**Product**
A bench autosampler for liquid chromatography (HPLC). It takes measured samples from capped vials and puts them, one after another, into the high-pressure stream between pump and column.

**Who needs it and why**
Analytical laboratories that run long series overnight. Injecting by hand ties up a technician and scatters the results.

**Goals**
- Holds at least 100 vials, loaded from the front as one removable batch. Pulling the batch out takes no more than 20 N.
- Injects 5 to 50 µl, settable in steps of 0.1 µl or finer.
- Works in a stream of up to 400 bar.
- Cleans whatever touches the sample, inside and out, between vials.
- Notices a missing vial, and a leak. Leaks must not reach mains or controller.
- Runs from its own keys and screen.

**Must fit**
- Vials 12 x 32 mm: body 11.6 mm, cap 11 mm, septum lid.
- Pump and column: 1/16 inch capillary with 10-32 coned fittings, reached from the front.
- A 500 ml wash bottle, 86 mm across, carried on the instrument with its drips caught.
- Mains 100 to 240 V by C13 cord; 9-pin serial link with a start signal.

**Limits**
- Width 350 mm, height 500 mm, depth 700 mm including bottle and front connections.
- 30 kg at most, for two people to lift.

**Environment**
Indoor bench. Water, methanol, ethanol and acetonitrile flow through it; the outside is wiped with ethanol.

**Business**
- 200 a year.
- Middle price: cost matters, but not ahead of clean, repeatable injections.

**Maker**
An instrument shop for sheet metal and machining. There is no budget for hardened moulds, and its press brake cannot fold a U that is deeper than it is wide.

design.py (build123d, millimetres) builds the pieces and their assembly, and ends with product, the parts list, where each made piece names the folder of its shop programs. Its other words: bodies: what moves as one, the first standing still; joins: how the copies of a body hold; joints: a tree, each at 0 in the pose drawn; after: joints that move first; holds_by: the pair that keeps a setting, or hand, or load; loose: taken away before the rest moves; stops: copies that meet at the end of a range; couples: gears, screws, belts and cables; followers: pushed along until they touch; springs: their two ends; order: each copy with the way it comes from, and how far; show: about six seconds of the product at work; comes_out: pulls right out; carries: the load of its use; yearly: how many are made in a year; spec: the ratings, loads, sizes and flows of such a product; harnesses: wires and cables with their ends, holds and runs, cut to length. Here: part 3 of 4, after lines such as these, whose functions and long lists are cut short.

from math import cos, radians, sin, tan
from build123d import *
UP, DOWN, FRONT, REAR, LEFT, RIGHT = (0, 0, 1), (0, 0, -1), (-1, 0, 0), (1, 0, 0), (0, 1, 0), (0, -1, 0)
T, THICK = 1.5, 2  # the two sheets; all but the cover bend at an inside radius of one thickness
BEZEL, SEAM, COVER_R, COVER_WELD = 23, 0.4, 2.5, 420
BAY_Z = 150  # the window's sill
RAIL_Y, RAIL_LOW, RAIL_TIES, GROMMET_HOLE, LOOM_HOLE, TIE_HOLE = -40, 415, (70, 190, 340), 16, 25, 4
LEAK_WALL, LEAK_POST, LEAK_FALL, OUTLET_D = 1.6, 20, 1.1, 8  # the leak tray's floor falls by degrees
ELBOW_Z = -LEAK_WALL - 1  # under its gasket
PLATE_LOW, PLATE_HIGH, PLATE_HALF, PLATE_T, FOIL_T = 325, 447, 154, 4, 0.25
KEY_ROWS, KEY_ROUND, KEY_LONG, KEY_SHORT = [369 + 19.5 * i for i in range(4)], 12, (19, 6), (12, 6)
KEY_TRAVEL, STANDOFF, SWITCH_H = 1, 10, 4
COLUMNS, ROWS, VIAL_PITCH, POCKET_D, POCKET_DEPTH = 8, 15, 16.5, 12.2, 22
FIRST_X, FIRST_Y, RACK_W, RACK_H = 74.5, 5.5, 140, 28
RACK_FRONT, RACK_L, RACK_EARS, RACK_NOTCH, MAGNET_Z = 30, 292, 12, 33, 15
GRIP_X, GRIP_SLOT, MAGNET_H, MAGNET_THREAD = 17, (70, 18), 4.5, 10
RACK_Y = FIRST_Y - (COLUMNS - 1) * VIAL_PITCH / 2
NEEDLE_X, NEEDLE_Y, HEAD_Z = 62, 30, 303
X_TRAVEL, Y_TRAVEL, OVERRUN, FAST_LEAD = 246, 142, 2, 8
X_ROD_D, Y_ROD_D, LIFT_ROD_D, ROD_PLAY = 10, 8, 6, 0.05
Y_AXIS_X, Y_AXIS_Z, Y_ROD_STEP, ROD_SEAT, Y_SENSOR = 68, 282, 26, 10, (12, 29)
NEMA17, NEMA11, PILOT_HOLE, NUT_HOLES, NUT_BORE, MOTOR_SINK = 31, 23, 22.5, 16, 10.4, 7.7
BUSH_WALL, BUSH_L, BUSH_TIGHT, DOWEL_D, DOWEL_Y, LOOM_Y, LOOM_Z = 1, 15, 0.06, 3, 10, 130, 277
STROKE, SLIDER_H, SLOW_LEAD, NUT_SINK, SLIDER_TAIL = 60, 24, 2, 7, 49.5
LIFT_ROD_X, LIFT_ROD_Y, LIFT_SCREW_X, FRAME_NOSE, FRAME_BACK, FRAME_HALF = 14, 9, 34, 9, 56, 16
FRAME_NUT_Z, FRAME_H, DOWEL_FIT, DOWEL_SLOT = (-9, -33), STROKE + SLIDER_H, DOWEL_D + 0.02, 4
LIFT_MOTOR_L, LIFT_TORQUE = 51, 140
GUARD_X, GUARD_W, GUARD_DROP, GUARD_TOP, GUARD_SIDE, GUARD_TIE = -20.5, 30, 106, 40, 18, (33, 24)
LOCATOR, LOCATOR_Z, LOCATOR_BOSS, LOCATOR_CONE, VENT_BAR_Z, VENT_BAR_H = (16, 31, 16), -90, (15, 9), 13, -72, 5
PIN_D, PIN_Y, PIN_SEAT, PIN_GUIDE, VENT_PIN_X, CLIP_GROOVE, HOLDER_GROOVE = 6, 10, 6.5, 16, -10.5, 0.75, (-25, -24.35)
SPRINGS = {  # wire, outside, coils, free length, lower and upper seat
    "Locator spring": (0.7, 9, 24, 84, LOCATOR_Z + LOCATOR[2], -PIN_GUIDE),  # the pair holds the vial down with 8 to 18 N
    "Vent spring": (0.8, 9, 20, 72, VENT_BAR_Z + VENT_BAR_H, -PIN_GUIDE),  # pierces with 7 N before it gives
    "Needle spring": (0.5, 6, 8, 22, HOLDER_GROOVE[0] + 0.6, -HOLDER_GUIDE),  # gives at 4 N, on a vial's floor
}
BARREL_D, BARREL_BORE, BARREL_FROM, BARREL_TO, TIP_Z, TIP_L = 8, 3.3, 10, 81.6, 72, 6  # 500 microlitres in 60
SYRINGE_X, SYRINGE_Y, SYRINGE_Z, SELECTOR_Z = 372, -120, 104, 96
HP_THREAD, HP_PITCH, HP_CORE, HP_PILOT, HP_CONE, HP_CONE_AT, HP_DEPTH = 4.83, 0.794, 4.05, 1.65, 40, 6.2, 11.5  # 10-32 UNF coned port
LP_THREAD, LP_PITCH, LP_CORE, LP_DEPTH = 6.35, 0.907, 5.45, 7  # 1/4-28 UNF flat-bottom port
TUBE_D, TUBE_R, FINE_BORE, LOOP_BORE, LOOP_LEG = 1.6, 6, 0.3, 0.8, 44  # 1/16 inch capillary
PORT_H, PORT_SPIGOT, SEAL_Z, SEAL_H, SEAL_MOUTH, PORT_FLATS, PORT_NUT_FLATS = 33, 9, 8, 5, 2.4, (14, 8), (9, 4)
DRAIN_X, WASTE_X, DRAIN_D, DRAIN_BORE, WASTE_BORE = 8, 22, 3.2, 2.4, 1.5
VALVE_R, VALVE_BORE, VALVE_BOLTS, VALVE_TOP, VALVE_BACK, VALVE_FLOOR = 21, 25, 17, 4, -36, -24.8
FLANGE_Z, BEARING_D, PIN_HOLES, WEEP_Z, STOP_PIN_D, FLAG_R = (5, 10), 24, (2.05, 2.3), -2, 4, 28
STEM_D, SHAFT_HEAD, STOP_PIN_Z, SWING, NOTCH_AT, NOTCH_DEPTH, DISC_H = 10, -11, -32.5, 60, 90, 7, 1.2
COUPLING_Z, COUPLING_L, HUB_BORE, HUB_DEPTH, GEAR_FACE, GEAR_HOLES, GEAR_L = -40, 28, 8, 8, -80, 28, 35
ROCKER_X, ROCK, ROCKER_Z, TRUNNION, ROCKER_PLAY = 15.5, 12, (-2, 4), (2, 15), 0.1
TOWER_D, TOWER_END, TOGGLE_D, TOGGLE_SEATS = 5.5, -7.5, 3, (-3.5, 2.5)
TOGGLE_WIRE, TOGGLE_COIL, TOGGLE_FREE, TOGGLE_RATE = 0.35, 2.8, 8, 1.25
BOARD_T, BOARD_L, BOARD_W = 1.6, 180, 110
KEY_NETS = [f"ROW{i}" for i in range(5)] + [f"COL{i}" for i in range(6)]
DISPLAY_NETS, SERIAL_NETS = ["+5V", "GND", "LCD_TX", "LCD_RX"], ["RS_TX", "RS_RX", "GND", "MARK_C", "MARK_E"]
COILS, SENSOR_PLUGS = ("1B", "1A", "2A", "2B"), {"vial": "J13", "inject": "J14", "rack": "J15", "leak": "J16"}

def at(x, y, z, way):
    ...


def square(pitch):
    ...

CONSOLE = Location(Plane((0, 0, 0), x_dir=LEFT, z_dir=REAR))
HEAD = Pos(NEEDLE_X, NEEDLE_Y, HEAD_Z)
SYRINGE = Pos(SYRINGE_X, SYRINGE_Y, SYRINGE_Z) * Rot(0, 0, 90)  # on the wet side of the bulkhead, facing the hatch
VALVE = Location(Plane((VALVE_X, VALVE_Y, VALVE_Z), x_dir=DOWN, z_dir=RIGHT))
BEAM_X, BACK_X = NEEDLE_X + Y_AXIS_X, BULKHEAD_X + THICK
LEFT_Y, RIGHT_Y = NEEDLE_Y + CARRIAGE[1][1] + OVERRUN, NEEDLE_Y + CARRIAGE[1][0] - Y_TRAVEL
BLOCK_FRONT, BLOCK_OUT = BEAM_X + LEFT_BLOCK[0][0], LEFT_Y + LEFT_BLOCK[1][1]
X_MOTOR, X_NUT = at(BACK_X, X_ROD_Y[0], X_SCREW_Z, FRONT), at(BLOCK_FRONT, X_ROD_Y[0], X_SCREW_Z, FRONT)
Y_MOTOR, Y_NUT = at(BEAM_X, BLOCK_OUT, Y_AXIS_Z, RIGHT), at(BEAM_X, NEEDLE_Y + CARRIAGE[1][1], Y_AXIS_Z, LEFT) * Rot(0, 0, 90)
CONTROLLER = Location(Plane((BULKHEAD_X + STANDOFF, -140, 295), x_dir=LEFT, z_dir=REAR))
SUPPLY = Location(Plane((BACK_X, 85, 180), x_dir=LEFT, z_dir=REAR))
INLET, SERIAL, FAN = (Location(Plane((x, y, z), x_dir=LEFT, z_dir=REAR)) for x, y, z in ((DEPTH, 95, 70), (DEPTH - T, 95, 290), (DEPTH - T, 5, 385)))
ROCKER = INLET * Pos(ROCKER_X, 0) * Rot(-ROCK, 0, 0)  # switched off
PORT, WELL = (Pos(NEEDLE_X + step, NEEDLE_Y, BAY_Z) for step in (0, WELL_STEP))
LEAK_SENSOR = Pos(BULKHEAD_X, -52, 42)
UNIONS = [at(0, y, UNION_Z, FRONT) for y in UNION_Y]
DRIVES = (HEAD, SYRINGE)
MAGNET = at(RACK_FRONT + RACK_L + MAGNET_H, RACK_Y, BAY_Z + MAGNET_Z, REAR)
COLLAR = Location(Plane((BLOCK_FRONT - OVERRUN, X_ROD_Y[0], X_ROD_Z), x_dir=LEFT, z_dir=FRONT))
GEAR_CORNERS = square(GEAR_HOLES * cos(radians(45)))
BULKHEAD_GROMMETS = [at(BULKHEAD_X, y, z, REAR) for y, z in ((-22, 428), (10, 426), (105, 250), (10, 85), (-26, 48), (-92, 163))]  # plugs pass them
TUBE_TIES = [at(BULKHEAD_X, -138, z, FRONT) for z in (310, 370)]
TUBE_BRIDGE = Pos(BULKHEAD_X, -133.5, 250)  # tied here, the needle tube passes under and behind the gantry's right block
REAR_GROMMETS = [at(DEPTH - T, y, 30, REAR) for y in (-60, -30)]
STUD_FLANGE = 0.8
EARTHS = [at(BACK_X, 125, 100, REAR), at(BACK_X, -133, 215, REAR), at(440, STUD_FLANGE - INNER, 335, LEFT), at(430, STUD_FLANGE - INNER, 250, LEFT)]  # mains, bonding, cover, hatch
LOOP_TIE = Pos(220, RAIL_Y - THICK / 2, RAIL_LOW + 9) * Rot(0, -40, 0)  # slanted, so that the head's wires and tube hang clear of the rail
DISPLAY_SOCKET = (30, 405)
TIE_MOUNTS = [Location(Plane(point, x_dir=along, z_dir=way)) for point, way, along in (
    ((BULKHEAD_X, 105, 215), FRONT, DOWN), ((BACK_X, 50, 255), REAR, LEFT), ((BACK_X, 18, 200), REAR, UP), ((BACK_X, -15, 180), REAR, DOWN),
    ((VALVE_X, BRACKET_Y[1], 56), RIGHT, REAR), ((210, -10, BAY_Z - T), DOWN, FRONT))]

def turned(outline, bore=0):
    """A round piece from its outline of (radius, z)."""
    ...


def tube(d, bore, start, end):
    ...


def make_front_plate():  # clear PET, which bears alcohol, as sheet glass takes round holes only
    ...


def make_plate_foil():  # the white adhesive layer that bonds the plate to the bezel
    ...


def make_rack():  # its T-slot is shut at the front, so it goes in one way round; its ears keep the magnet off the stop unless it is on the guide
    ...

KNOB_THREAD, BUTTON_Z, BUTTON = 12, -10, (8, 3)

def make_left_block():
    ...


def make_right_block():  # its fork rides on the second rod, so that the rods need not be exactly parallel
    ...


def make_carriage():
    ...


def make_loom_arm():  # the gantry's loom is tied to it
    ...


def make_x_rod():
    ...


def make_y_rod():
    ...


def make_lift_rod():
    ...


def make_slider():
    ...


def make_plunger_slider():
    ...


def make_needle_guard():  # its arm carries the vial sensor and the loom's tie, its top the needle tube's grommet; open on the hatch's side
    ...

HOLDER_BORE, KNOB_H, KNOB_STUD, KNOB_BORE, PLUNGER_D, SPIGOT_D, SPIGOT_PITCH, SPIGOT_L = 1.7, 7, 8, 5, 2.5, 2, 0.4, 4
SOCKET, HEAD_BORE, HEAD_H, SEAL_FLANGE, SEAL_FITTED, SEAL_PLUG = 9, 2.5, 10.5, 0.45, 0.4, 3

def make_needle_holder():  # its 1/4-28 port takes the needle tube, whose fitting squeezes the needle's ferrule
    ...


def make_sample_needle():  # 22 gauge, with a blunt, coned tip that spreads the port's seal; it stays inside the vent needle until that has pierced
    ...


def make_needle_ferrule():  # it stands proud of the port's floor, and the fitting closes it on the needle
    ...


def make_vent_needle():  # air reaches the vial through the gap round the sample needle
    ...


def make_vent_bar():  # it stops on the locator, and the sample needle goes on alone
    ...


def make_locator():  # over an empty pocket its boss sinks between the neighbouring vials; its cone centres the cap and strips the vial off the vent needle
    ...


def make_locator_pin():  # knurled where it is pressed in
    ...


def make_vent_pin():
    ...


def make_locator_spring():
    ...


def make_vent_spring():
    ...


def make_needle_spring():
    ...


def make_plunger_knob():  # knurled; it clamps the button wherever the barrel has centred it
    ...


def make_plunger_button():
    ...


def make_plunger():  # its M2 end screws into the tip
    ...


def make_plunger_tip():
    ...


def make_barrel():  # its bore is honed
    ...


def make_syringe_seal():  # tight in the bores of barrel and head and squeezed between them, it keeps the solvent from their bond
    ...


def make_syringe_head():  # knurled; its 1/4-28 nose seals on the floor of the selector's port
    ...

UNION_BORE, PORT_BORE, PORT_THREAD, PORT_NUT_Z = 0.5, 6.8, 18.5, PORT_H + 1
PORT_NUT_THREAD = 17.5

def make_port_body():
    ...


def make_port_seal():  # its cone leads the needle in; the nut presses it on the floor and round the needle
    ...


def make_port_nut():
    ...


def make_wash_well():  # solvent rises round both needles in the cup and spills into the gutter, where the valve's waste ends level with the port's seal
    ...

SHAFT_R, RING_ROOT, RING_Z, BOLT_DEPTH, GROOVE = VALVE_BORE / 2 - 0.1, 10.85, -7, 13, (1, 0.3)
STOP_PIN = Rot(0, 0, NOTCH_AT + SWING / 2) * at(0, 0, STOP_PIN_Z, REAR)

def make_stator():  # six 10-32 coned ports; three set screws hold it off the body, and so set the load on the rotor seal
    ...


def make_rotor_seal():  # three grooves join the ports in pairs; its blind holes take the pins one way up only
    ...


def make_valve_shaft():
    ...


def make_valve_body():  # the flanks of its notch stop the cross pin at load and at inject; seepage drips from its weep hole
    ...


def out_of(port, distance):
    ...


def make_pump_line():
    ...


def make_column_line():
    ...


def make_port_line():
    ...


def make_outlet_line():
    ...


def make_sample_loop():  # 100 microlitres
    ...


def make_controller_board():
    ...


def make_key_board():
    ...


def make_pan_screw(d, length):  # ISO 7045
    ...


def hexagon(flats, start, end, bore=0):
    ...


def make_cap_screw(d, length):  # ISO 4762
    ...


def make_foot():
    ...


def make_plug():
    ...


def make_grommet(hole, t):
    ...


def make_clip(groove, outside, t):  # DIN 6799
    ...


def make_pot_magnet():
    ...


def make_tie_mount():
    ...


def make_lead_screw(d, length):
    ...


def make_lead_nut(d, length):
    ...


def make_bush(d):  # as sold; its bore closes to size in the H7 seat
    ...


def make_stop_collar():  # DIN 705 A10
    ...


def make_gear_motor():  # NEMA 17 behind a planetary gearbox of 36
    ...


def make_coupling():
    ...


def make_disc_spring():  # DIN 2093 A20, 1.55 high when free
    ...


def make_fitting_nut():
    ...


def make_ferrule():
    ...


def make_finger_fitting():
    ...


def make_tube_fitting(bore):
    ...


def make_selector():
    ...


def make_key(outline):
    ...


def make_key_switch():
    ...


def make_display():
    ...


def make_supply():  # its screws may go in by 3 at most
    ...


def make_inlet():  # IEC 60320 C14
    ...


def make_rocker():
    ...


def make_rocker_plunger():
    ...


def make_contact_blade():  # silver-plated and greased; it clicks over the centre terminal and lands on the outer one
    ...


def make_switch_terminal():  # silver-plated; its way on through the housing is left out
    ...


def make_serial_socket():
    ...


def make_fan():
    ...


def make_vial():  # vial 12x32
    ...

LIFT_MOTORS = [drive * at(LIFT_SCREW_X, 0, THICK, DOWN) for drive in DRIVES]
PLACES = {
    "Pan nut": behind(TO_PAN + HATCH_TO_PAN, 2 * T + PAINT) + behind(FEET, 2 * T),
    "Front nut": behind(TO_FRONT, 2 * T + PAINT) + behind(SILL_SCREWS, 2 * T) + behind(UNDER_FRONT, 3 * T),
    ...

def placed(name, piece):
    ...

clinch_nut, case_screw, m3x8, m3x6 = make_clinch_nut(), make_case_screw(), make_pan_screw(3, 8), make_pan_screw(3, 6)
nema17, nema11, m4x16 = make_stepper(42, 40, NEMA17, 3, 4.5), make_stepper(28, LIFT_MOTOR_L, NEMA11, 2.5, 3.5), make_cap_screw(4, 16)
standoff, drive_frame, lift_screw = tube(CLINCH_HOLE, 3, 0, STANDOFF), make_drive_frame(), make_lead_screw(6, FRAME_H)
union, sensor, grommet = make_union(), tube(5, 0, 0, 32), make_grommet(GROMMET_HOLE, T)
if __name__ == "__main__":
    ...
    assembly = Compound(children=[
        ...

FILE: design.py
        *placed("Bezel bush", tube(6, 0, 0, BEZEL - 2 * T) - tube(3, 0, 0, 10)),  # Bezel bush
        *placed("Console standoff", standoff),  # Console standoff
        *placed("Board standoff", standoff),  # Board standoff
        *placed("Cover screw", case_screw),  # Cover screw
        *placed("Hatch screw", case_screw),  # Hatch screw
        *placed("Bay screw", case_screw),  # Bay screw
        *placed("Guide screw", m3x6),  # Guide screw
        *placed("Well screw", m3x8),  # Well screw
        *placed("Foot", make_foot()),  # Foot
        *placed("Foot screw", m3x8),  # Foot screw
        *placed("Floor screw", m3x8),  # Floor screw
        *placed("Bulkhead screw", m3x8),  # Bulkhead screw
        *placed("Syringe screw", m3x6),  # Syringe screw
        *placed("Supply screw", make_pan_screw(3, 5)),  # Supply screw
        *placed("Rail screw", m3x8),  # Rail screw
        *placed("Bezel screw", m3x8),  # Bezel screw
        *placed("Rear screw", m3x6),  # Rear screw
        *placed("Jack post", hexagon(4.75, 0, 4.8, 2.8) + tube(3, 0, -5, 0)),  # Jack post
        *placed("Fan screw", make_pan_screw(3, 22)),  # Fan screw
        *placed("Fan nut", hexagon(5.5, 0, 2.4, 3) + tube(5.2, 3, 2.4, 4)),  # Fan nut
        *placed("Console screw", m3x6),  # Console screw
        *placed("Board screw", m3x6),  # Board screw
        *placed("Plug", make_plug()),  # Plug
        *placed("Bulkhead grommet", make_grommet(LOOM_HOLE, THICK)),  # Bulkhead grommet
        *placed("Rear grommet", grommet),  # Rear grommet
        *placed("Tie mount", make_tie_mount()),  # Tie mount
        CONSOLE * Pos(0, 0, -FOIL_T) * make_plate_foil(),  # Plate foil-1
        CONSOLE * Pos(0, 0, -FOIL_T - PLATE_T) * make_front_plate(),  # Front plate-1
        CONSOLE * make_display(),  # Display-1
        CONSOLE * Pos(0, 0, STANDOFF) * make_key_board(),  # Key board-1
        *placed("Key switch", make_key_switch()),  # Key switch
        *placed("Round key", make_key(Circle(KEY_ROUND / 2))),  # Round key
        *placed("Long key", make_key(SlotOverall(*KEY_LONG))),  # Long key
        *placed("Short key", make_key(SlotOverall(*KEY_SHORT))),  # Short key
        CONTROLLER * make_controller_board(),  # Controller board-1
        SUPPLY * make_supply(),  # Power supply-1
        INLET * make_inlet(),  # Mains inlet-1
        ROCKER * make_rocker(),  # Mains rocker-1
        ROCKER * tube(TOGGLE_COIL, TOGGLE_COIL - 2 * TOGGLE_WIRE, *TOGGLE_SEATS),  # Rocker spring-1
        ROCKER * make_rocker_plunger(),  # Rocker plunger-1
        ROCKER * make_contact_blade(),  # Contact blade-1
        *placed("Switch terminal", make_switch_terminal()),  # Switch terminal
        SERIAL * make_serial_socket(),  # Serial socket-1
        FAN * make_fan(),  # Fan-1
        *placed("Earth stud", tube(4, 0, 0, 12)),  # Earth stud
        *placed("Earth weld stud", turned([(2.75, -STUD_FLANGE), (2.75, 0), (2, 0), (2, 7.2)])),  # Earth weld stud
        *placed("Earth lock washer", tube(8, 4.3, 0, 0.6)),  # Earth lock washer
        *placed("Earth nut", hexagon(7, 1.4, 4.6, 4)),  # Earth nut
        Pos(RACK_FRONT, RACK_Y, BAY_Z) * make_rack(),  # Rack-1
        MAGNET * make_pot_magnet(),  # Rack magnet-1
        MAGNET * Pos(0, 0, -0.2) * (turned([(1.5, -12), (1.5, -1.86), (3.36, 0)]) - hexagon(2, -1.5, 0)),  # Magnet screw-1
        Pos(FIRST_X, FIRST_Y - 3 * VIAL_PITCH, BAY_Z + RACK_H - POCKET_DEPTH) * make_vial(),  # Vial-1
        *placed("X rod", make_x_rod()),  # X rod
        *placed("X rod screw", make_pan_screw(4, 10)),  # X rod screw
        COLLAR * make_stop_collar(),  # Stop collar-1
        COLLAR * Pos(0, 0, 5) * at((X_ROD_D - ROD_PLAY) / 2 + 8, 0, 0, REAR) * (tube(5, 0, -8, 0) - hexagon(2.5, -3, 0)),  # Collar screw-1
        X_MOTOR * nema17,  # X motor-1
        X_MOTOR * make_lead_screw(8, 320),  # X screw-1
        *placed("X motor screw", m3x6),  # X motor screw
        Pos(BEAM_X, LEFT_Y, Y_AXIS_Z) * make_left_block(),  # Left block-1
        Pos(BEAM_X, RIGHT_Y, Y_AXIS_Z) * make_right_block(),  # Right block-1
        *placed("X bush", make_bush(X_ROD_D)),  # X bush
        *placed("Y bush", make_bush(Y_ROD_D)),  # Y bush
        Location() * make_loom_arm(),  # Loom arm-1
        *placed("Loom arm screw", m3x8),  # Loom arm screw
        *placed("Y rod", make_y_rod()),  # Y rod
        *placed("Left rod screw", make_cap_screw(4, 25)),  # Left rod screw
        *placed("Right rod screw", m4x16),  # Right rod screw
        *placed("Rod washer", tube(9, 4.3, 0, 0.8)),  # Rod washer
        Y_MOTOR * nema17,  # Y motor-1
        Y_MOTOR * make_lead_screw(8, 210),  # Y screw-1
        *placed("Y motor screw", make_cap_screw(3, 20)),  # Y motor screw
        Pos(BEAM_X, NEEDLE_Y, Y_AXIS_Z) * make_carriage(),  # Carriage-1
        *placed("Lead nut", make_lead_nut(8, 11)),  # Lead nut
        *placed("Lift nut", make_lead_nut(6, 16)),  # Lift nut
        *placed("Lead nut screw", make_cap_screw(3, 10)),  # Lead nut screw
        *placed("Head screw", make_cap_screw(3, 35)),  # Head screw
        *[drive * drive_frame for drive in DRIVES],  # Drive frame
        *placed("Dowel", tube(DOWEL_D, 0, 0, 8)),  # Dowel
        HEAD * make_slider(),  # Slider-1
        SYRINGE * make_plunger_slider(),  # Plunger slider-1
        *placed("Lift rod", make_lift_rod()),  # Lift rod
        *placed("Lift rod screw", make_pan_screw(3, 10)),  # Lift rod screw
        *[place * nema11 for place in LIFT_MOTORS],  # Lift motor
        *[place * lift_screw for place in LIFT_MOTORS],  # Lift screw
        *placed("Lift motor screw", make_cap_screw(2.5, 5)),  # Lift motor screw
        *placed("Home sensor", sensor),  # Home sensor
        *placed("Valve sensor", sensor),  # Valve sensor
        *placed("Vial sensor", sensor),  # Vial sensor
        *placed("Rack sensor", sensor),  # Rack sensor
        *placed("Sensor nut", hexagon(8, 0, 2.5, 5)),  # Sensor nut
        HEAD * make_needle_guard(),  # Needle guard-1
        *placed("Guard screw", m3x8),  # Guard screw
        HEAD * Pos(0, 0, GUARD_TOP - T) * grommet,  # Guard grommet-1
        HEAD * make_needle_holder(),  # Needle holder-1
        *placed("Needle spring", make_needle_spring()),  # Needle spring
        HEAD * Pos(0, 0, HOLDER_GROOVE[0]) * make_clip(3.2, 7, 0.6),  # Holder clip-1
        HEAD * make_sample_needle(),  # Sample needle-1
        HEAD * make_needle_ferrule(),  # Needle ferrule-1
        HEAD * make_vent_needle(),  # Vent needle-1
        HEAD * Pos(0, 0, VENT_BAR_Z) * make_vent_bar(),  # Vent bar-1
        HEAD * Pos(VENT_PIN_X, 0) * make_vent_pin(),  # Vent pin-1
        *placed("Vent spring", make_vent_spring()),  # Vent spring
        HEAD * Pos(0, 0, LOCATOR_Z) * make_locator(),  # Locator-1
        *placed("Locator pin", make_locator_pin()),  # Locator pin
        *placed("Locator spring", make_locator_spring()),  # Locator spring
        *placed("Pin clip", make_clip(4, 9, 0.7)),  # Pin clip
        SYRINGE * Pos(0, 0, BUTTON_Z + BUTTON[1] + KNOB_STUD) * make_plunger_knob(),  # Plunger knob-1
        SYRINGE * Pos(0, 0, BUTTON_Z) * make_plunger_button(),  # Plunger button-1
        SYRINGE * make_plunger(),  # Plunger-1
        SYRINGE * Pos(0, 0, TIP_Z) * make_plunger_tip(),  # Plunger tip-1
        SYRINGE * make_barrel(),  # Barrel-1
        SYRINGE * Pos(0, 0, BARREL_TO - (SEAL_FLANGE - SEAL_FITTED) / 2) * make_syringe_seal(),  # Syringe seal-1
        SYRINGE * at(0, 0, BARREL_TO + SEAL_FITTED + HEAD_H - SOCKET, DOWN) * make_syringe_head(),  # Syringe head-1
        SYRINGE * Pos(0, 0, SELECTOR_Z) * make_selector(),  # Selector-1
        *[place * union for place in UNIONS],  # Union
        PORT * make_port_body(),  # Port body-1

        WELL * make_wash_well(),  # Wash well-1
        *placed("Panel nut", hexagon(16, 0, 5, 10)),  # Panel nut
        PORT * Pos(0, 0, SEAL_Z) * make_port_seal(),  # Port seal-1
        PORT * Pos(0, 0, PORT_NUT_Z) * make_port_nut(),  # Port nut-1
        VALVE * make_valve_body(),  # Valve body-1
        *placed("Disc spring", make_disc_spring()),  # Disc spring
        VALVE * tube(BEARING_D, 11, SHAFT_HEAD - 9, SHAFT_HEAD - 2.5),  # Thrust bearing-1
        VALVE * tube(BEARING_D, STEM_D, SHAFT_HEAD - 2.5, SHAFT_HEAD),  # Thrust washer-1
        VALVE * make_valve_shaft(),  # Valve shaft-1
        VALVE * Pos(0, 0, RING_Z) * Torus(VALVE_BORE / 2 - 1, 1),  # Isolation seal-1
        *placed("Drive pin", tube(2, 0, 0, 6)),  # Drive pin
        VALVE * make_rotor_seal(),  # Rotor seal-1
        VALVE * make_stator(),  # Stator-1
        *placed("Stator screw", m4x16),  # Stator screw
        *placed("Stator set screw", tube(4, 0, -8, 0) - hexagon(2, -3, 0)),  # Stator set screw
        VALVE * Pos(0, 0, COUPLING_Z) * make_coupling(),  # Coupling-1
        VALVE * Pos(0, 0, GEAR_FACE) * make_gear_motor(),  # Valve motor-1
        VALVE * Pos(0, 0, GEAR_FACE) * tube(HUB_BORE, 0, -14.9, 20),  # Valve motor shaft-1
        *placed("Valve motor screw", m3x6),  # Valve motor screw
        VALVE * STOP_PIN * Pos(0, 0, -4.7) * tube(STOP_PIN_D, 0, 0, 35),  # Stop pin-1
        *placed("Valve screw", make_cap_screw(4, 10)),  # Valve screw
        *placed("Ferrule", make_ferrule()),  # Ferrule
        *placed("Fitting nut", make_fitting_nut()),  # Fitting nut
        *placed("Finger fitting", make_finger_fitting()),  # Finger fitting
        *placed("Tube fitting", make_tube_fitting(TUBE_D)),  # Tube fitting
        *placed("Drain fitting", make_tube_fitting(DRAIN_D)),  # Drain fitting
        Location() * make_pump_line(),  # Pump line-1
        Location() * make_column_line(),  # Column line-1
        Location() * make_port_line(),  # Port line-1
        Location() * make_outlet_line(),  # Outlet line-1
        Location() * make_sample_loop(),  # Sample loop-1
    ])


def made(name, material, finish, **more):
    return {name: {"folder": name.lower().replace(" ", "_"), "material": material, "finish": finish, **more}}


def thread(d, pitch, start, end, male=False):
    return {"male": male, "d": d, "pitch": pitch, "from": list(start), "to": list(end)}


def along_z(d, pitch, start, end, male=False, places=(Pos(),)):
    return [thread(d, pitch, *((place * Pos(0, 0, z)).position for z in (start, end)), male) for place in places]


def bought(what, finish, material, grams=None, threads=(), **more):
    return {"bought": what, "finish": finish, "material": material, **({"grams": grams} if grams else {}), **({"threads": threads} if threads else {}), **more}


def standard(what, *names):
    return {name: {"bought": what} for name in names}


def of(name, *numbers):
    """The names of some copies of a piece, or of all."""
    return [f"{name}-{n}" for n in numbers or range(1, len(PLACES[name]) + 1)]


def put(way, *names, travel=60, **more):
    return [{"put": list(names), "from": list(way), "travel": travel, **more}]


def fit(name, *numbers, travel=20, back=False):
    """Steps that bring copies in along their own axes."""
    ways = {}
    for copy in of(name, *numbers):
        way = Plane(PLACES[name][int(copy.rpartition("-")[2]) - 1]).z_dir * (-1 if back else 1)
        ways.setdefault(tuple(round(v, 4) for v in way), []).append(copy)
    return [step for way, copies in ways.items() for step in put(way, *copies, travel=travel)]


def first(name):
    return [{"put": [name]}]


def group(name, *steps):
    return [{"group": name, "steps": sum(steps, [])}]


def screw_drive(i, slider, open_side):
    """Steps that build the needle's drive (1) or the syringe's (2); the sensor is locked while there is room for a spanner."""
    return (group(f"slide {i}", first(slider), fit("Lift nut", i), fit("Lead nut screw", 2 * i + 3, 2 * i + 4), put(UP, *of("Lift rod", 2 * i - 1, 2 * i), travel=100))
            + first(f"Drive frame-{i}") + fit("Frame nut", 2 * i - 1, 2 * i, travel=8) + fit("Home sensor", i + 2) + fit("Sensor nut", i + 2, travel=40)
            + put(open_side, f"@slide {i}", travel=80) + fit("Lift rod screw", *range(4 * i - 3, 4 * i + 1))
            + put(UP, f"Lift motor-{i}", f"Lift screw-{i}", travel=100) + fit("Lift motor screw", *range(4 * i - 3, 4 * i + 1), travel=30))


def screw_axis(name, on, moves, point, axis, travel, lead, nut, screw, **more):
    """A slide, the motor's screw that drives it, and the couple between them."""
    turns = [end * 360 / lead for end in travel]
    joints = [{"name": name, "type": "slide", "on": on, "moves": moves, "at": list(point), "axis": axis, "range": travel},
              {"name": f"{name} motor", "type": "hinge", "on": on, "moves": f"{name} screw", "at": list(point), "axis": [-v for v in axis], "range": turns}]
    return joints, {"follows": name, "drive": f"{name} motor", "ratio": lead / 360, "between": [nut, screw], **more}


def go(seconds, **moves):
    leads = {"x": FAST_LEAD, "y": FAST_LEAD, "needle": SLOW_LEAD, "plunger": SLOW_LEAD}
    return {"move": {f"{name} motor": mm * 360 / leads[name] for name, mm in moves.items()}, "seconds": seconds}


def end(on, by, point, way, **more):
    return {"on": on, "by": by, "at": list(point), "out": list(way), **more}


def plug(ref):
    return {"board": "Controller board-1", "ref": ref}


def mount(n):
    place = TIE_MOUNTS[n - 1]
    return {"tie": f"Tie mount-{n}", "at": list((place * Pos(0, 0, 6)).position), "along": list(Plane(place).x_dir)}


def tie(on, point, along):
    return {"tie": on, "at": list(point), "along": along}


def on_rail(n, side, height):
    return {"tie": "Top rail-1", "at": [RAIL_TIES[n], RAIL_Y - THICK / 2 + side * 4.5, RAIL_LOW + height], "along": FRONT}


def loop_tie(side):
    return {"tie": "Top rail-1", "at": list(LOOP_TIE.position + (0, side * 4, 0)), "along": list(-Plane(LOOP_TIE).x_dir)}


def through(grommet, step, y=0, z=0):
    """Points before and behind a grommet, in the order in which a run passes them."""
    return [list(grommet.position + (x, y, z)) for x in (-step, step)]


def wires(nets, start, stop, first=1, amps=0.05):
    colours = ("black", "green", "red", "blue", "brown", "grey", "white", "yellow", "orange", "violet", "pink")
    return [[net, f"{start}.{pin}", f"{stop}.{pin - first + 1}", f"AWG26 flex {colours[pin - 1]}", amps] for pin, net in enumerate(nets, first)]


def harness(name, ends, runs, holds=None, **content):
    return {"name": name, "after": "Board screw-1", "ends": ends, "holds": holds or {}, "runs": runs, **content}


def sensor_lead(name, n=1):
    place = PLACES[name][n - 1]
    return end(f"{name}-{n}", "lead", (place * Pos(0, 0, 32)).position, Plane(place).z_dir, pitch=1.2)


def motor_harness(axis, ref, motor, sensor, runs, holds=None, others=()):
    """The leads of a motor and of its home sensor, crimped into one plug, and those of other sensors that go the same way."""
    ends = {"plug": plug(ref), "motor": end(motor[0], "lead", *motor[1:], pitch=1.2), "sensor": sensor}
    leads = wires([axis + coil for coil in COILS], "plug", "motor", amps=0.7) + wires(["+24V", "GND", f"{axis}_HOME"], "plug", "sensor", 5)
    for name, lead in others:
        ends |= {f"{name} plug": {**plug(SENSOR_PLUGS[name]), "keyed": f"marker sleeve {SENSOR_PLUGS[name]}"}, name: lead}
        leads += wires(["+24V", "GND", name.upper()], f"{name} plug", name)
    return harness(f"{axis} motor leads", ends, runs, holds, wires=leads)


def hose(name, start, stop, run, holds=None, d=TUBE_D, bore=LOOP_BORE):
    return harness(name, {"in": start, "out": stop}, [["in", *run, "out"]], holds, cables=[{"kind": f"PTFE hose {d}x{bore}", "d": d, "from": "in", "to": "out"}])


def fitting(name, n, length):
    place = PLACES[name][n - 1]
    return end(f"{name}-{n}", "fitting", (place * Pos(0, 0, length)).position, Plane(place).z_dir)


def ring_on(n, way):
    place = EARTHS[n]
    return end([*of("Earth stud"), *of("Earth weld stud")][n], "ring M4", (place * Pos(0, 0, 0.6)).position, way, row=list(Plane(place).z_dir))


def outside(grommet):
    return {"by": "open", "at": list(grommet.position + (8, 0, 0)), "out": FRONT}


DC01, STAINLESS, ACETAL = "steel DC01", "stainless steel 316", "acetal (POM)"
GREY, MAGENTA, ZINC, BRIGHT, BLACK, WHITE, TAN = "#d2d3d1 paint", "#b23a86 paint", "zinc steel", "stainless steel", "#1e1d22 plastic", "#efeee8 plastic", "#b9a27e plastic"
KEY_UNIT = "key switch 6 x 6 with cap, 1 mm, 3 N"
INLET_UNIT = f"mains inlet C14 250 V 2 A with switch and fuse, rocker 4 N on a spring {TOGGLE_WIRE} x {TOGGLE_COIL}, free length {TOGGLE_FREE}, {TOGGLE_RATE} N/mm"
X_UNIT, Y_UNIT = (f"stepper motor NEMA 17 24 V 5 W with lead screw Tr8x8 (P2) x {length}" for length in (320, 210))
LIFT_UNIT, VALVE_UNIT = f"stepper motor NEMA 11 24 V 4 W, {LIFT_TORQUE / 1000} Nm, with lead screw Tr6x2", "geared stepper motor NEMA 17 24 V 5 W, planetary 14:1, 3 Nm"
CAPS = of("Round key") + of("Long key") + of("Short key")
START_KEY = CAPS.index("Short key-1")
AXES = [screw_axis("x", "frame", "gantry", X_NUT.position, [1, 0, 0], [-OVERRUN, X_TRAVEL], FAST_LEAD, "Lead nut-1", "X screw-1", starts=4),
        screw_axis("y", "gantry", "head", Y_NUT.position, [0, -1, 0], [-OVERRUN, Y_TRAVEL], FAST_LEAD, "Lead nut-2", "Y screw-1", starts=4),
        screw_axis("needle", "head", "needle", LIFT_MOTORS[0].position, [0, 0, -1], [0, STROKE], SLOW_LEAD, "Lift nut-1", "Lift screw-1"),
        screw_axis("plunger", "frame", "plunger", LIFT_MOTORS[1].position, [0, 0, -1], [0, STROKE], SLOW_LEAD, "Lift nut-2", "Lift screw-2")]
THREAD_LOCKED = {"X rod screw": of("X rod") * 2, "Left rod screw": of("Y rod"), "Right rod screw": of("Y rod"), "Lift rod screw": of("Lift rod", 1, 2, 1, 2, 3, 4, 3, 4), "Head screw": of("Frame nut", 1, 2),
                 "X motor screw": ["X motor-1"] * 4, "Y motor screw": ["Y motor-1"] * 4, "Valve motor screw": ["Valve motor-1"] * 4, "Lift motor screw": ["Lift motor-1"] * 4 + ["Lift motor-2"] * 4}
VIAL_AT = [FIRST_X, FIRST_Y - 3 * VIAL_PITCH, BAY_Z + RACK_H + 7]
RACK_OUT, RACK_GRIP = RACK_L + RACK_EARS, [RACK_FRONT + (GRIP_X - GRIP_SLOT[1] / 2) / 2, RACK_Y, BAY_Z + RACK_H - 4]  # the bar before the slot

# Wiring and tubing
TERMINALS = SUPPLY.position + (22, 0, -49.5)
SERIAL_CUPS = {str(n): list(SERIAL.position + (-9, 2.77 * (n - 3 if n < 6 else n - 7.5), 1.4 if n < 6 else -1.4)) for n in (2, 3, 5, 1, 9)}  # RS-232, then the marker
HARNESSES = [
    harness("Mains", {"inlet": end("Mains inlet-1", "spade 4.8", INLET.position + (-28, -6, 0), FRONT, row=LEFT, pitch=9),
                      "supply": end("Power supply-1", "fork M3.5", TERMINALS + (0, 14, 0), DOWN, row=LEFT, pitch=9.5),
                      "earth": ring_on(0, DOWN)},
            [{"via": ["inlet", 100, "supply"], "cover": "sleeve"}, ["inlet", 120, "earth"]],
            wires=[["L", "inlet.1", "supply.1", "0.75 mm2 brown", 1], ["N", "inlet.2", "supply.2", "0.75 mm2 blue", 1],
                   ["PE", "inlet.3", "supply.3", "0.75 mm2 green-yellow"], ["PE", "inlet.3", "earth.1", "0.75 mm2 green-yellow"]]),
    harness("Bonding", {"chassis": ring_on(1, UP), "cover": ring_on(2, DOWN), "hatch": ring_on(3, DOWN)},
            [["chassis", 125, [420, -138, 285], "cover"], ["chassis", 150, [435, -135, 205], "hatch"]], after="@cover",
            wires=[["PE", "chassis.1", f"{panel}.1", "0.75 mm2 green-yellow"] for panel in ("cover", "hatch")]),
    harness("24 V", {"supply": end("Power supply-1", "fork M3.5", TERMINALS + (0, -29, 0), DOWN, row=RIGHT, pitch=9.5), "plug": plug("J1")},
            [{"via": ["supply", 145, [420, 35, 105], "tie", 135, "plug"], "cover": "twisted"}], {"tie": mount(3)},
            wires=[["+24V", "supply.2", "plug.1", "AWG20 red", 3], ["GND", "supply.1", "plug.2", "AWG20 black", 3]]),
    motor_harness("X", "J2", ("X motor-1", X_MOTOR.position + (33, -21, 0), RIGHT), sensor_lead("Home sensor", 1), [["plug", 75, "motor"], ["plug", 90, "sensor"]]),
    motor_harness("Y", "J3", ("Y motor-1", Y_MOTOR.position + (0, 33, 21), UP), sensor_lead("Home sensor", 2),
                  [["plug", 125, "rear", 155, *through(BULKHEAD_GROMMETS[2], -10), "front"], {"via": ["front", 440, [260, 120, 115], "gantry"], "cover": "braid"},
                   ["gantry", 80, [BEAM_X - 15, 128, 320], "motor"], ["gantry", 110, [BEAM_X - 5, 136, 322], "sensor"]],
                  {"rear": mount(2), "front": mount(1), "gantry": tie("Loom arm-1", (BLOCK_FRONT + 2.5, LOOM_Y, LOOM_Z), DOWN)}),
    motor_harness("Z", "J4", ("Lift motor-1", LIFT_MOTORS[0].position + (11, 14, 4), LEFT), sensor_lead("Home sensor", 3),
                  [["plug", 65, "join"], ["vial plug", 85, "join"], {"via": ["join", 95, *through(BULKHEAD_GROMMETS[0], -10), "rear", 124, "middle"], "cover": "sleeve"},
                   {"via": ["middle", 260, [120, 10, 385], "head"], "cover": "spiral"}, ["head", 30, "motor"], ["head", 65, [76, 52, 325], "sensor"], ["head", 85, [78, 58, 300], [64, 84, 286], "vial"]],
                  {"join": {"at": [425, -22, 428], "along": FRONT}, "rear": on_rail(2, 1, 10.5), "middle": loop_tie(1),
                   "head": tie("Needle guard-1", HEAD.position + (GUARD_TIE[0], GUARD_SIDE + T + 3, GUARD_TIE[1]), DOWN)}, [("vial", sensor_lead("Vial sensor"))]),
    motor_harness("S", "J5", ("Lift motor-2", LIFT_MOTORS[1].position + (-10, 6, LIFT_MOTOR_L), UP), sensor_lead("Home sensor", 4),
                  [["plug", 200, [425, -92, 190], *through(BULKHEAD_GROMMETS[5], -6, 0, -3), "fork", 38, "motor"], ["fork", 46, [375, -101, 161], "sensor"]], {"fork": {"at": [387, -92, 160], "along": FRONT}}),
    motor_harness("V", "J6", ("Valve motor-1", (VALVE * Pos(0, 0, GEAR_FACE - GEAR_L - 27)).position + (21, 0, 0), REAR), sensor_lead("Valve sensor", 1),
                  [["plug", 45, "join"], ["inject plug", 95, "join"], ["rack plug", 100, "join"], ["leak plug", 110, "join"],
                   {"via": ["join", 130, "rear", 145, *through(BULKHEAD_GROMMETS[3], -10), "fork"], "cover": "sleeve"},
                   ["fork", 125, "motor"], ["fork", 95, "sensor"], ["fork", 95, "inject"], ["fork", 65, "rack"], ["fork", 85, "leak"]],
                  {"join": {"at": [440, -70, 280], "along": DOWN}, "rear": mount(4), "fork": {"at": [372, 10, 85], "along": FRONT}},
                  [("inject", sensor_lead("Valve sensor", 2)), ("rack", sensor_lead("Rack sensor")), ("leak", end("Leak sensor-1", "lead", LEAK_SENSOR.position + (-14, 0, 7), UP, pitch=1.2))]),
    harness("Selector leads", {"plug": plug("J7"), "coil": end("Selector-1", "lead", SYRINGE.position + (0, 30, SELECTOR_Z - 12), DOWN, pitch=1.2)},
            [["plug", 215, [420, -100, 195], *through(BULKHEAD_GROMMETS[5], -6, 0, 4), "coil"]], wires=wires(["+24V", "SOLENOID"], "plug", "coil", amps=0.13)),
    harness("Fan leads", {"plug": plug("J8"), "fan": end("Fan-1", "lead", FAN.position + (-8, 30, -15), LEFT, pitch=1.2)}, [["plug", 110, "fan"]], wires=wires(["+24V", "GND"], "plug", "fan")),
    harness("Serial", {"plug": plug("J11"), "socket": end("Serial socket-1", "solder", SERIAL.position + (-9, 0, 0), FRONT, pins=SERIAL_CUPS)},
            [["plug", 150, "socket"]], wires=[[net, start, f"socket.{cup}", *rest] for (net, start, _, *rest), cup in zip(wires(SERIAL_NETS, "plug", "socket"), SERIAL_CUPS)]),
    harness("Console", {"rows": plug("J9"), "columns": plug("J17"), "link": plug("J10"), "keys": {"board": "Key board-1", "ref": "J1"},
                        "display": end("Display-1", "JST XH 4", (STANDOFF + BOARD_T + 7, *DISPLAY_SOCKET), REAR, row=LEFT)},
            [["rows", 55, "join"], ["columns", 45, "join"], ["link", 45, "join"], *[{"via": via, "cover": "grey sleeve"} for via in (
                ["join", 105, *through(BULKHEAD_GROMMETS[1], -10), "rear", 151, "middle", 121, "front"], ["front", 125, [40, -50, 385], "keys"], ["front", 100, "display"])]],
            {"join": {"at": [425, 10, 426], "along": FRONT}, "rear": on_rail(2, 1, 19.5), "middle": on_rail(1, 1, 19.5), "front": on_rail(0, 1, 19.5)},
            wires=[[net, f"rows.{i + 1}" if i < 5 else f"columns.{i - 4}", *rest] for i, (net, _, *rest) in enumerate(wires(KEY_NETS, "", "keys"))]
            + wires(DISPLAY_NETS, "link", "display", amps=0.3)),
    hose("Needle tube", fitting("Tube fitting", 2, 11), fitting("Tube fitting", 1, 11),
         [47, [384, -127, 236], "bridge", 61, "low", 60, "high", 155, [385, -80, 420], "rear", 124, "middle", 315, [110, -10, 385], [NEEDLE_X, NEEDLE_Y, HEAD_Z + GUARD_TOP]],
         {"bridge": tie("Bulkhead-1", TUBE_BRIDGE.position + (-2.5, 0, 0), UP),
          **{name: tie("Bulkhead-1", place.position + (-2.5, -4.5, 0), UP) for name, place in zip(("low", "high"), TUBE_TIES)}, "rear": on_rail(2, -1, 10.5), "middle": loop_tie(-1)}),
    hose("Wash tube", fitting("Tube fitting", 3, 11), outside(REAR_GROMMETS[0]), [320, [341, -112, 185], [344, -60, 110], [360, -35, 60], *through(BULKHEAD_GROMMETS[4], 10, -4)]),
    hose("Valve waste", fitting("Fitting nut", 5, 7.5), fitting("Tube fitting", 4, 11), [165, [295, -80, 120], [265, -35, 138], "bay", 135, [130, 25, 115]], {"bay": mount(6)}),
    hose("Well waste", fitting("Drain fitting", 1, 11), outside(REAR_GROMMETS[1]), [220, [140, 27, 75], "bracket", 240, *through(BULKHEAD_GROMMETS[4], 10, 3)], {"bracket": mount(5)}, DRAIN_D, DRAIN_BORE),
]

ACTS = [
    {"act": "key press", "joint": f"key {START_KEY}", "from": 0, "to": KEY_TRAVEL, "grip": "Short key-1", "at": list((PLACES["Short key"][0] * Pos(0, 0, -PLATE_T - 3)).position), "hold": "Base pan-1",
     "by": ["the dome of the bought switch"], "curve": [[0, 0.5], [0.5, 3], [0.7, 1.8], [1, 4]], "source": "worked"},
    {"act": "drawer", "joint": "rack", "from": 0, "to": RACK_OUT, "grip": "Rack-1", "at": RACK_GRIP, "hold": "Base pan-1",
     "by": ["Rack magnet-1", ["Rack-1", "Bay-1"]], "curve": [[0, 16], [2, 4.5], [6, 3], [RACK_OUT, 3]], "source": "worked"},
    {"act": "tube from hole", "joint": "vial", "from": 0, "to": POCKET_DEPTH + 3, "grip": "Vial-1", "at": VIAL_AT, "hold": "Rack-1",
     "by": [["Vial-1", "Rack-1"]], "curve": [[0, 0.04], [POCKET_DEPTH + 3, 0.03]], "source": "worked"},
    {"act": "rack in", "joint": "rack", "from": RACK_OUT, "to": 0, "grip": "Rack-1", "at": RACK_GRIP, "hold": "Base pan-1",
     "by": ["Rack magnet-1", ["Rack-1", "Bay-1"]], "curve": [[RACK_OUT, 3], [6, 3], [2, 1.5], [0, -10]], "source": "worked"},
    {"act": "fitting nut", "joint": "column nut", "from": 6 * 360, "to": 0, "grip": "Fitting nut-9", "at": list(out_of(8, 5)), "hold": "Union-2",
     "by": [["Fitting nut-9", "Ferrule-9"], ["Fitting nut-9", "Union-2"]], "curve": [[6 * 360, 5], [90, 20], [0, 550]], "source": "worked"},
    {"act": "switch on", "joint": "mains", "from": 0, "to": 2 * ROCK, "grip": "Mains rocker-1", "at": list((ROCKER * Pos(0, -7, ROCKER_Z[1])).position), "hold": "Base pan-1",
     "by": ["Rocker spring-1", ["Contact blade-1", "Switch terminal-1"], ["Rocker plunger-1", "Mains rocker-1"]], "curve": [[0, 2.1], [8.7, 4.2], [ROCK, 0.6], [15.3, -1.8], [2 * ROCK, -0.8]], "source": "worked"},
]

product = {
    "name": "HPLC autosampler",
    "yearly": 200,
    "pieces": {
        **made("Cover", DC01, GREY), **made("Cover side", DC01, GREY), **made("Hatch", DC01, GREY), **made("Hatch strip", DC01, GREY), **made("Tray", DC01, GREY), **made("Tray end", DC01, GREY), **made("Tray plate", DC01, GREY),
        **made("Bezel", DC01, MAGENTA), **made("Window frame", DC01, MAGENTA), **made("Plinth", DC01, MAGENTA),
        **made("Front panel", DC01, GREY), **made("Bay", DC01, GREY), **made("Needle guard", DC01, GREY),
        **{name: piece for sheet in ("Base pan", "Rear panel", "Bulkhead", "Top rail", "Rack guide", "Guide spacer", "Valve bracket", "Motor bracket", "Drive frame", "Syringe plate", "Loom arm") for name, piece in made(sheet, "galvanised steel DX51D", ZINC).items()},
        **made("Front plate", "PET", "clear"), **made("Plate foil", "PET", "#e2e5df plastic"),
        **made("Rack", ACETAL, BLACK), **made("Right block", ACETAL, BLACK), **made("Slider", ACETAL, BLACK), **made("Locator", ACETAL, WHITE), **made("Leak tray", "PP", WHITE),
        **made("Left block", "aluminium 6061-T6", "aluminium"), **made("Carriage", "aluminium 6061-T6", "aluminium"),
        **made("Plunger slider", ACETAL, BLACK, threads=along_z(KNOB_THREAD, 1, 0, BUTTON_Z + 1.8)),
        **{name: piece for rod in ("X rod", "Y rod", "Lift rod", "Locator pin", "Vent pin", "Vent bar", "Needle holder", "Plunger button", "Valve body") for name, piece in made(rod, "stainless steel 303", BRIGHT).items()},
        **{name: piece for spring in SPRINGS for name, piece in made(spring, "stainless steel 304", BRIGHT).items()}, **made("Valve shaft", "stainless steel 17-4PH", BRIGHT),
        **made("Plunger knob", "stainless steel 303", BRIGHT, threads=along_z(KNOB_THREAD, 1, -1.5, -KNOB_STUD, True)),
        **made("Plunger", STAINLESS, BRIGHT, threads=along_z(SPIGOT_D, SPIGOT_PITCH, TIP_Z + 1, TIP_Z + SPIGOT_L, True)),
        **{name: piece for wet in ("Sample needle", "Vent needle", "Syringe head", "Union", "Stator") for name, piece in made(wet, STAINLESS, BRIGHT).items()},
        **{name: piece for wet in ("Pump line", "Column line", "Port line", "Outlet line", "Sample loop") for name, piece in made(wet, STAINLESS, BRIGHT, flexible=True).items()},
        **made("Plunger tip", "PTFE", WHITE, threads=along_z(SPIGOT_D, SPIGOT_PITCH, 0, SPIGOT_L + 0.3)), **made("Port seal", "PTFE", WHITE), **made("Syringe seal", "PTFE", WHITE), **made("Needle ferrule", "PTFE", WHITE),
        **made("Barrel", "borosilicate glass 3.3", "clear"), **made("Rotor seal", "PEEK", TAN), **made("Wash well", "PEEK", TAN),
        **made("Port body", "PEEK", TAN, threads=along_z(8, 1.25, PORT_H, PORT_H - PORT_THREAD)), **made("Port nut", "PEEK", TAN, threads=along_z(8, 1.25, -2, -PORT_NUT_THREAD, True)),
        **made("Controller board", "FR4", "green plastic"), **made("Key board", "FR4", BLACK),
        **standard("CLINCH M3", "Pan nut", "Front nut", "Rear nut", "Bulkhead nut", "Bracket nut", "Bay nut", "Plate nut", "Rail nut", "Strip nut", "Frame nut"),
        **standard("STANDOFF M3x10", "Console standoff", "Board standoff"), **standard("STANDOFF M3x20", "Leak tray post"),
        **standard("ISO7045 M3x8", "Foot screw", "Floor screw", "Bulkhead screw", "Rail screw", "Bezel screw", "Well screw", "Guard screw", "Loom arm screw"),
        **standard("ISO7045 M3x6", "Rear screw", "Console screw", "Board screw", "X motor screw", "Valve motor screw", "Guide screw", "Leak tray screw", "Syringe screw"), **standard("ISO7045 M3x5", "Supply screw"),
        **standard("ISO7045 M3x10", "Lift rod screw"), **standard("ISO7045 M4x10", "X rod screw"), **standard("ISO4762 M2.5x5", "Lift motor screw"),
        **standard("ISO4762 M3x10", "Lead nut screw"), **standard("ISO4762 M3x20", "Y motor screw"), **standard("ISO4762 M3x35", "Head screw"),
        **standard("ISO4762 M4x16", "Right rod screw", "Stator screw"), **standard("ISO4762 M4x10", "Valve screw"), **standard("ISO4762 M4x25", "Left rod screw"),
        **standard("ISO4035 M10x1", "Panel nut"), **standard("ISO4035 M5x0.5", "Sensor nut"), **standard("ISO4032 M4", "Earth nut"), **standard("STUD M4x12", "Earth stud"),
        **standard("ISO2338 2x6", "Drive pin"), **standard("ISO2338 3x8", "Dowel"), **standard("ISO2338 4x35", "Stop pin"), **standard("DIN6799 4", "Pin clip"), **standard("DIN6799 3.2", "Holder clip"),
        **standard("ISO7089 M4", "Rod washer"), **standard("ISO4026 M4x8", "Stator set screw"),
        **{f"{axis} bush": bought(f"polymer plain bearing {d} x {d + 2 * BUSH_WALL} x {BUSH_L}, bore to size once pressed in", "#d9c56b plastic", ACETAL) for axis, d in (("X", X_ROD_D), ("Y", Y_ROD_D))},
        "Leak outlet": bought("tank outlet M8 with sealing lip", WHITE, "PP", threads=along_z(OUTLET_D, 1, -LEAK_WALL, -6, True)),
        "Leak elbow": bought("hose elbow M8 for 4 mm hose", WHITE, "PP", threads=along_z(OUTLET_D, 1, ELBOW_Z, -6.5)),
        "Leak gasket": bought("sealing washer 8 x 13 x 1", "black rubber", "rubber EPDM"),
        "Leak sensor": bought("optical leak sensor 24 V 0.3 W, NPN", BLACK, "PP", 8, [thread(3, 0.5, (0, 0, 0), (-8, 0, 0))]),
        "Rack magnet": bought("countersunk pot magnet 10 x 4.5, 13 N", ZINC, "steel", 2.5), **standard("ISO10642 M3x12", "Magnet screw"),
        "Isolation seal": bought("ORING 21x2", "black rubber", "rubber EPDM"),
        **{name: bought("raised countersunk screw ISO 7047 M3x6", BRIGHT, "stainless steel 304", threads=along_z(3, 0.5, -1.3, -6, True)) for name in ("Cover screw", "Hatch screw", "Bay screw")},
        "Bezel bush": bought("tapped weld stud ISO 13918 M3, 6 x 20", "steel", "mild steel S235", threads=along_z(3, 0.5, 0, 10)),
        "Foot": bought("screw-on rubber foot 20 x 8", "black rubber", "rubber"),
        "Earth weld stud": bought("weld stud ISO 13918 M4 x 8", "steel", "mild steel S235", threads=along_z(4, 0.7, 0.6, 7.2, True)),
        "Earth lock washer": bought("serrated lock washer DIN 6798 A4.3", ZINC, "spring steel"),
        "Tie mount": bought("self-adhesive cable tie mount 19 x 19", WHITE, "ABS"),
        "Plug": bought("blanking plug for a 10 mm hole", "#33383f plastic", "PA6"),
        **{name: bought(f"grommet for a {hole} mm hole", "black rubber", "rubber") for name, hole in (("Bulkhead grommet", LOOM_HOLE), ("Rear grommet", GROMMET_HOLE), ("Guard grommet", GROMMET_HOLE))},
        "Key switch": bought(KEY_UNIT, BLACK, "PA6"), **{name: bought(KEY_UNIT, WHITE, "ABS") for name in ("Round key", "Long key", "Short key")},
        "Display": bought("serial graphic display 5.7 inch 5 V 1.5 W", "#252a38 plastic", "glass", 220),
        "Power supply": bought("enclosed power supply 100-240 V to 24 V 75 W", "aluminium", "aluminium", 250, along_z(3, 0.5, 0, 4, places=[Pos(x, 0) for x in (-27.5, 27.5)])),
        "Mains inlet": bought(INLET_UNIT, BLACK, "PA6 V0", 60), "Mains rocker": bought(INLET_UNIT, BLACK, "PA6 V0"),
        "Rocker spring": bought(INLET_UNIT, "steel", "spring steel"), "Rocker plunger": bought(INLET_UNIT, WHITE, "PA6 V0"),
        **{name: bought(INLET_UNIT, "silver", "brass C260") for name in ("Contact blade", "Switch terminal")},
        "Serial socket": bought("D-sub 9 socket with solder cups", ZINC, "steel", 8, along_z(3, 0.5, 0, -5, places=[Pos(x, 0) for x in (-12.5, 12.5)])),
        "Fan": bought("fan 60 x 15, 24 V 1.5 W", BLACK, "PBT-GF30", 35), **standard("ISO7045 M3x22", "Fan screw"), **standard("ISO10511 M3", "Fan nut"),
        "Jack post": bought("D-sub screw lock, 4-40 socket on an M3 stud", ZINC, "steel", threads=along_z(3, 0.5, 0, -5, True)),
        "Vial": bought("vial 12x32 with cap and septum", "clear", "glass", 3),
        "Stop collar": bought("shaft collar DIN 705 A10", ZINC, "steel", threads=[thread(5, 0.8, (5, 0, 5), (10, 0, 5))]), **standard("ISO4026 M5x8", "Collar screw"),
        **{f"{axis} motor": bought(unit, "blackened steel", "steel", 280, along_z(3, 0.5, 0, -4.5, places=square(NEMA17))) for axis, unit in (("X", X_UNIT), ("Y", Y_UNIT))},
        **{f"{axis} screw": bought(unit, BRIGHT, "stainless steel 304", threads=along_z(8, 2, THICK + 0.1, length, True)) for axis, unit, length in (("X", X_UNIT, 320), ("Y", Y_UNIT, 210))},
        "Lead nut": bought("flanged lead nut Tr8x8 (P2)", BLACK, ACETAL, threads=along_z(8, 2, -11, 3.5)),
        "Lift nut": bought("flanged anti-backlash lead nut Tr6x2, 20 N preload", BLACK, ACETAL, threads=along_z(6, SLOW_LEAD, -16, 3.5)),  # its two halves and spring are drawn as one
        "Lift motor": bought(LIFT_UNIT, "blackened steel", "steel", 190, along_z(2.5, 0.45, 0, -3.5, places=square(NEMA11))),
        "Lift screw": bought(LIFT_UNIT, BRIGHT, "stainless steel 304", threads=along_z(6, SLOW_LEAD, THICK + 0.1, FRAME_H, True)),
        **{f"{use} sensor": bought("optical proximity sensor M5 24 V 0.3 W, NPN", BRIGHT, "stainless steel 304", 5, along_z(5, 0.5, 0, 32, True)) for use in ("Home", "Valve", "Vial", "Rack")},
        "Selector": bought("three-way PTFE solenoid valve 24 V 3 W", WHITE, "PTFE", 90, along_z(3, 0.5, 0, -8, places=[at(FRAME_BACK, y, 0, REAR) for y in (-7, 7)])
                           + along_z(LP_THREAD, LP_PITCH, 12, 13.4 - LP_DEPTH, places=[at(0, 0, 0, way) for way in (UP, DOWN, LEFT)])),
        "Disc spring": bought("disc spring DIN 2093 A20, 1530 N as fitted", "blackened steel", "spring steel"),
        **{name: bought("stainless thrust ball bearing 51100", BRIGHT, "stainless steel 440C") for name in ("Thrust bearing", "Thrust washer")},
        "Valve motor": bought(VALVE_UNIT, "blackened steel", "steel", 480, along_z(3, 0.5, 0, -5, places=GEAR_CORNERS)), "Valve motor shaft": bought(VALVE_UNIT, "steel", "steel"),
        "Coupling": bought("Oldham clamp coupling 25 x 28, bores 8, 4 Nm", "aluminium", "aluminium", 30),  # its hubs, disc and clamp screws are drawn as one
        "Ferrule": bought("ferrule for 1/16 inch tube", BRIGHT, STAINLESS),
        "Fitting nut": bought("fitting nut 10-32 for 1/16 inch tube", BRIGHT, STAINLESS, threads=along_z(HP_THREAD, HP_PITCH, 3, -4.8, True)),
        "Finger fitting": bought("one-piece finger-tight fitting 10-32 for 1/16 inch tube", TAN, "PEEK", threads=along_z(HP_THREAD, HP_PITCH, 3, -4.8, True)),
        **{name: bought(f"flangeless fitting 1/4-28 for {size} inch tube", TAN, "PEEK", threads=along_z(LP_THREAD, LP_PITCH, 2, -5, True)) for name, size in (("Tube fitting", "1/16"), ("Drain fitting", "1/8"))},
    },
    "bodies": {
        "frame": ["Base pan-1"],
        "gantry": ["Left block-1", "Right block-1", "Y motor-1", "Lead nut-1", "Home sensor-2", "Sensor nut-2", "Loom arm-1", *of("Loom arm screw"), *of("X bush"), *of("Y rod"),
                   *of("Left rod screw"), *of("Right rod screw"), *of("Rod washer"), *of("Y motor screw"), *of("Lead nut screw", 1, 2)],
        "head": ["Carriage-1", "Drive frame-1", "Needle guard-1", "Guard grommet-1", "Lift motor-1", "Lead nut-2", "Home sensor-3", "Vial sensor-1", *of("Sensor nut", 3, 7), *of("Lead nut screw", 3, 4),
                 *of("Y bush"), *of("Head screw"), *of("Guard screw"), *of("Dowel", 1, 2), *of("Frame nut", 1, 2), *of("Lift rod", 1, 2), *of("Lift rod screw", 1, 2, 3, 4), *of("Lift motor screw", 1, 2, 3, 4)],
        "needle": ["Slider-1", "Lift nut-1", *of("Lead nut screw", 5, 6)],
        "holder": ["Needle holder-1", "Sample needle-1", "Needle ferrule-1", "Holder clip-1", "Tube fitting-1"],
        "vent": ["Vent bar-1", "Vent needle-1", "Vent pin-1", "Pin clip-3"],
        "locator": ["Locator-1", *of("Locator pin"), *of("Pin clip", 1, 2)],
        "plunger": ["Plunger slider-1", "Lift nut-2", *of("Lead nut screw", 7, 8), "Plunger knob-1", "Plunger button-1", "Plunger-1", "Plunger tip-1"],
        "x screw": ["X screw-1"], "y screw": ["Y screw-1"], "needle screw": ["Lift screw-1"], "plunger screw": ["Lift screw-2"],
        "rotor": ["Valve shaft-1", "Rotor seal-1", "Isolation seal-1", "Thrust washer-1", "Coupling-1", "Valve motor shaft-1", "Stop pin-1", *of("Drive pin")],
        "rack": ["Rack-1", "Rack magnet-1", "Magnet screw-1"], "vial": ["Vial-1"], "column nut": ["Fitting nut-9"], "rocker": ["Mains rocker-1"],
        "toggle": ["Rocker plunger-1", "Contact blade-1"],
        **{f"key {i}": [cap] for i, cap in enumerate(CAPS)},
    },
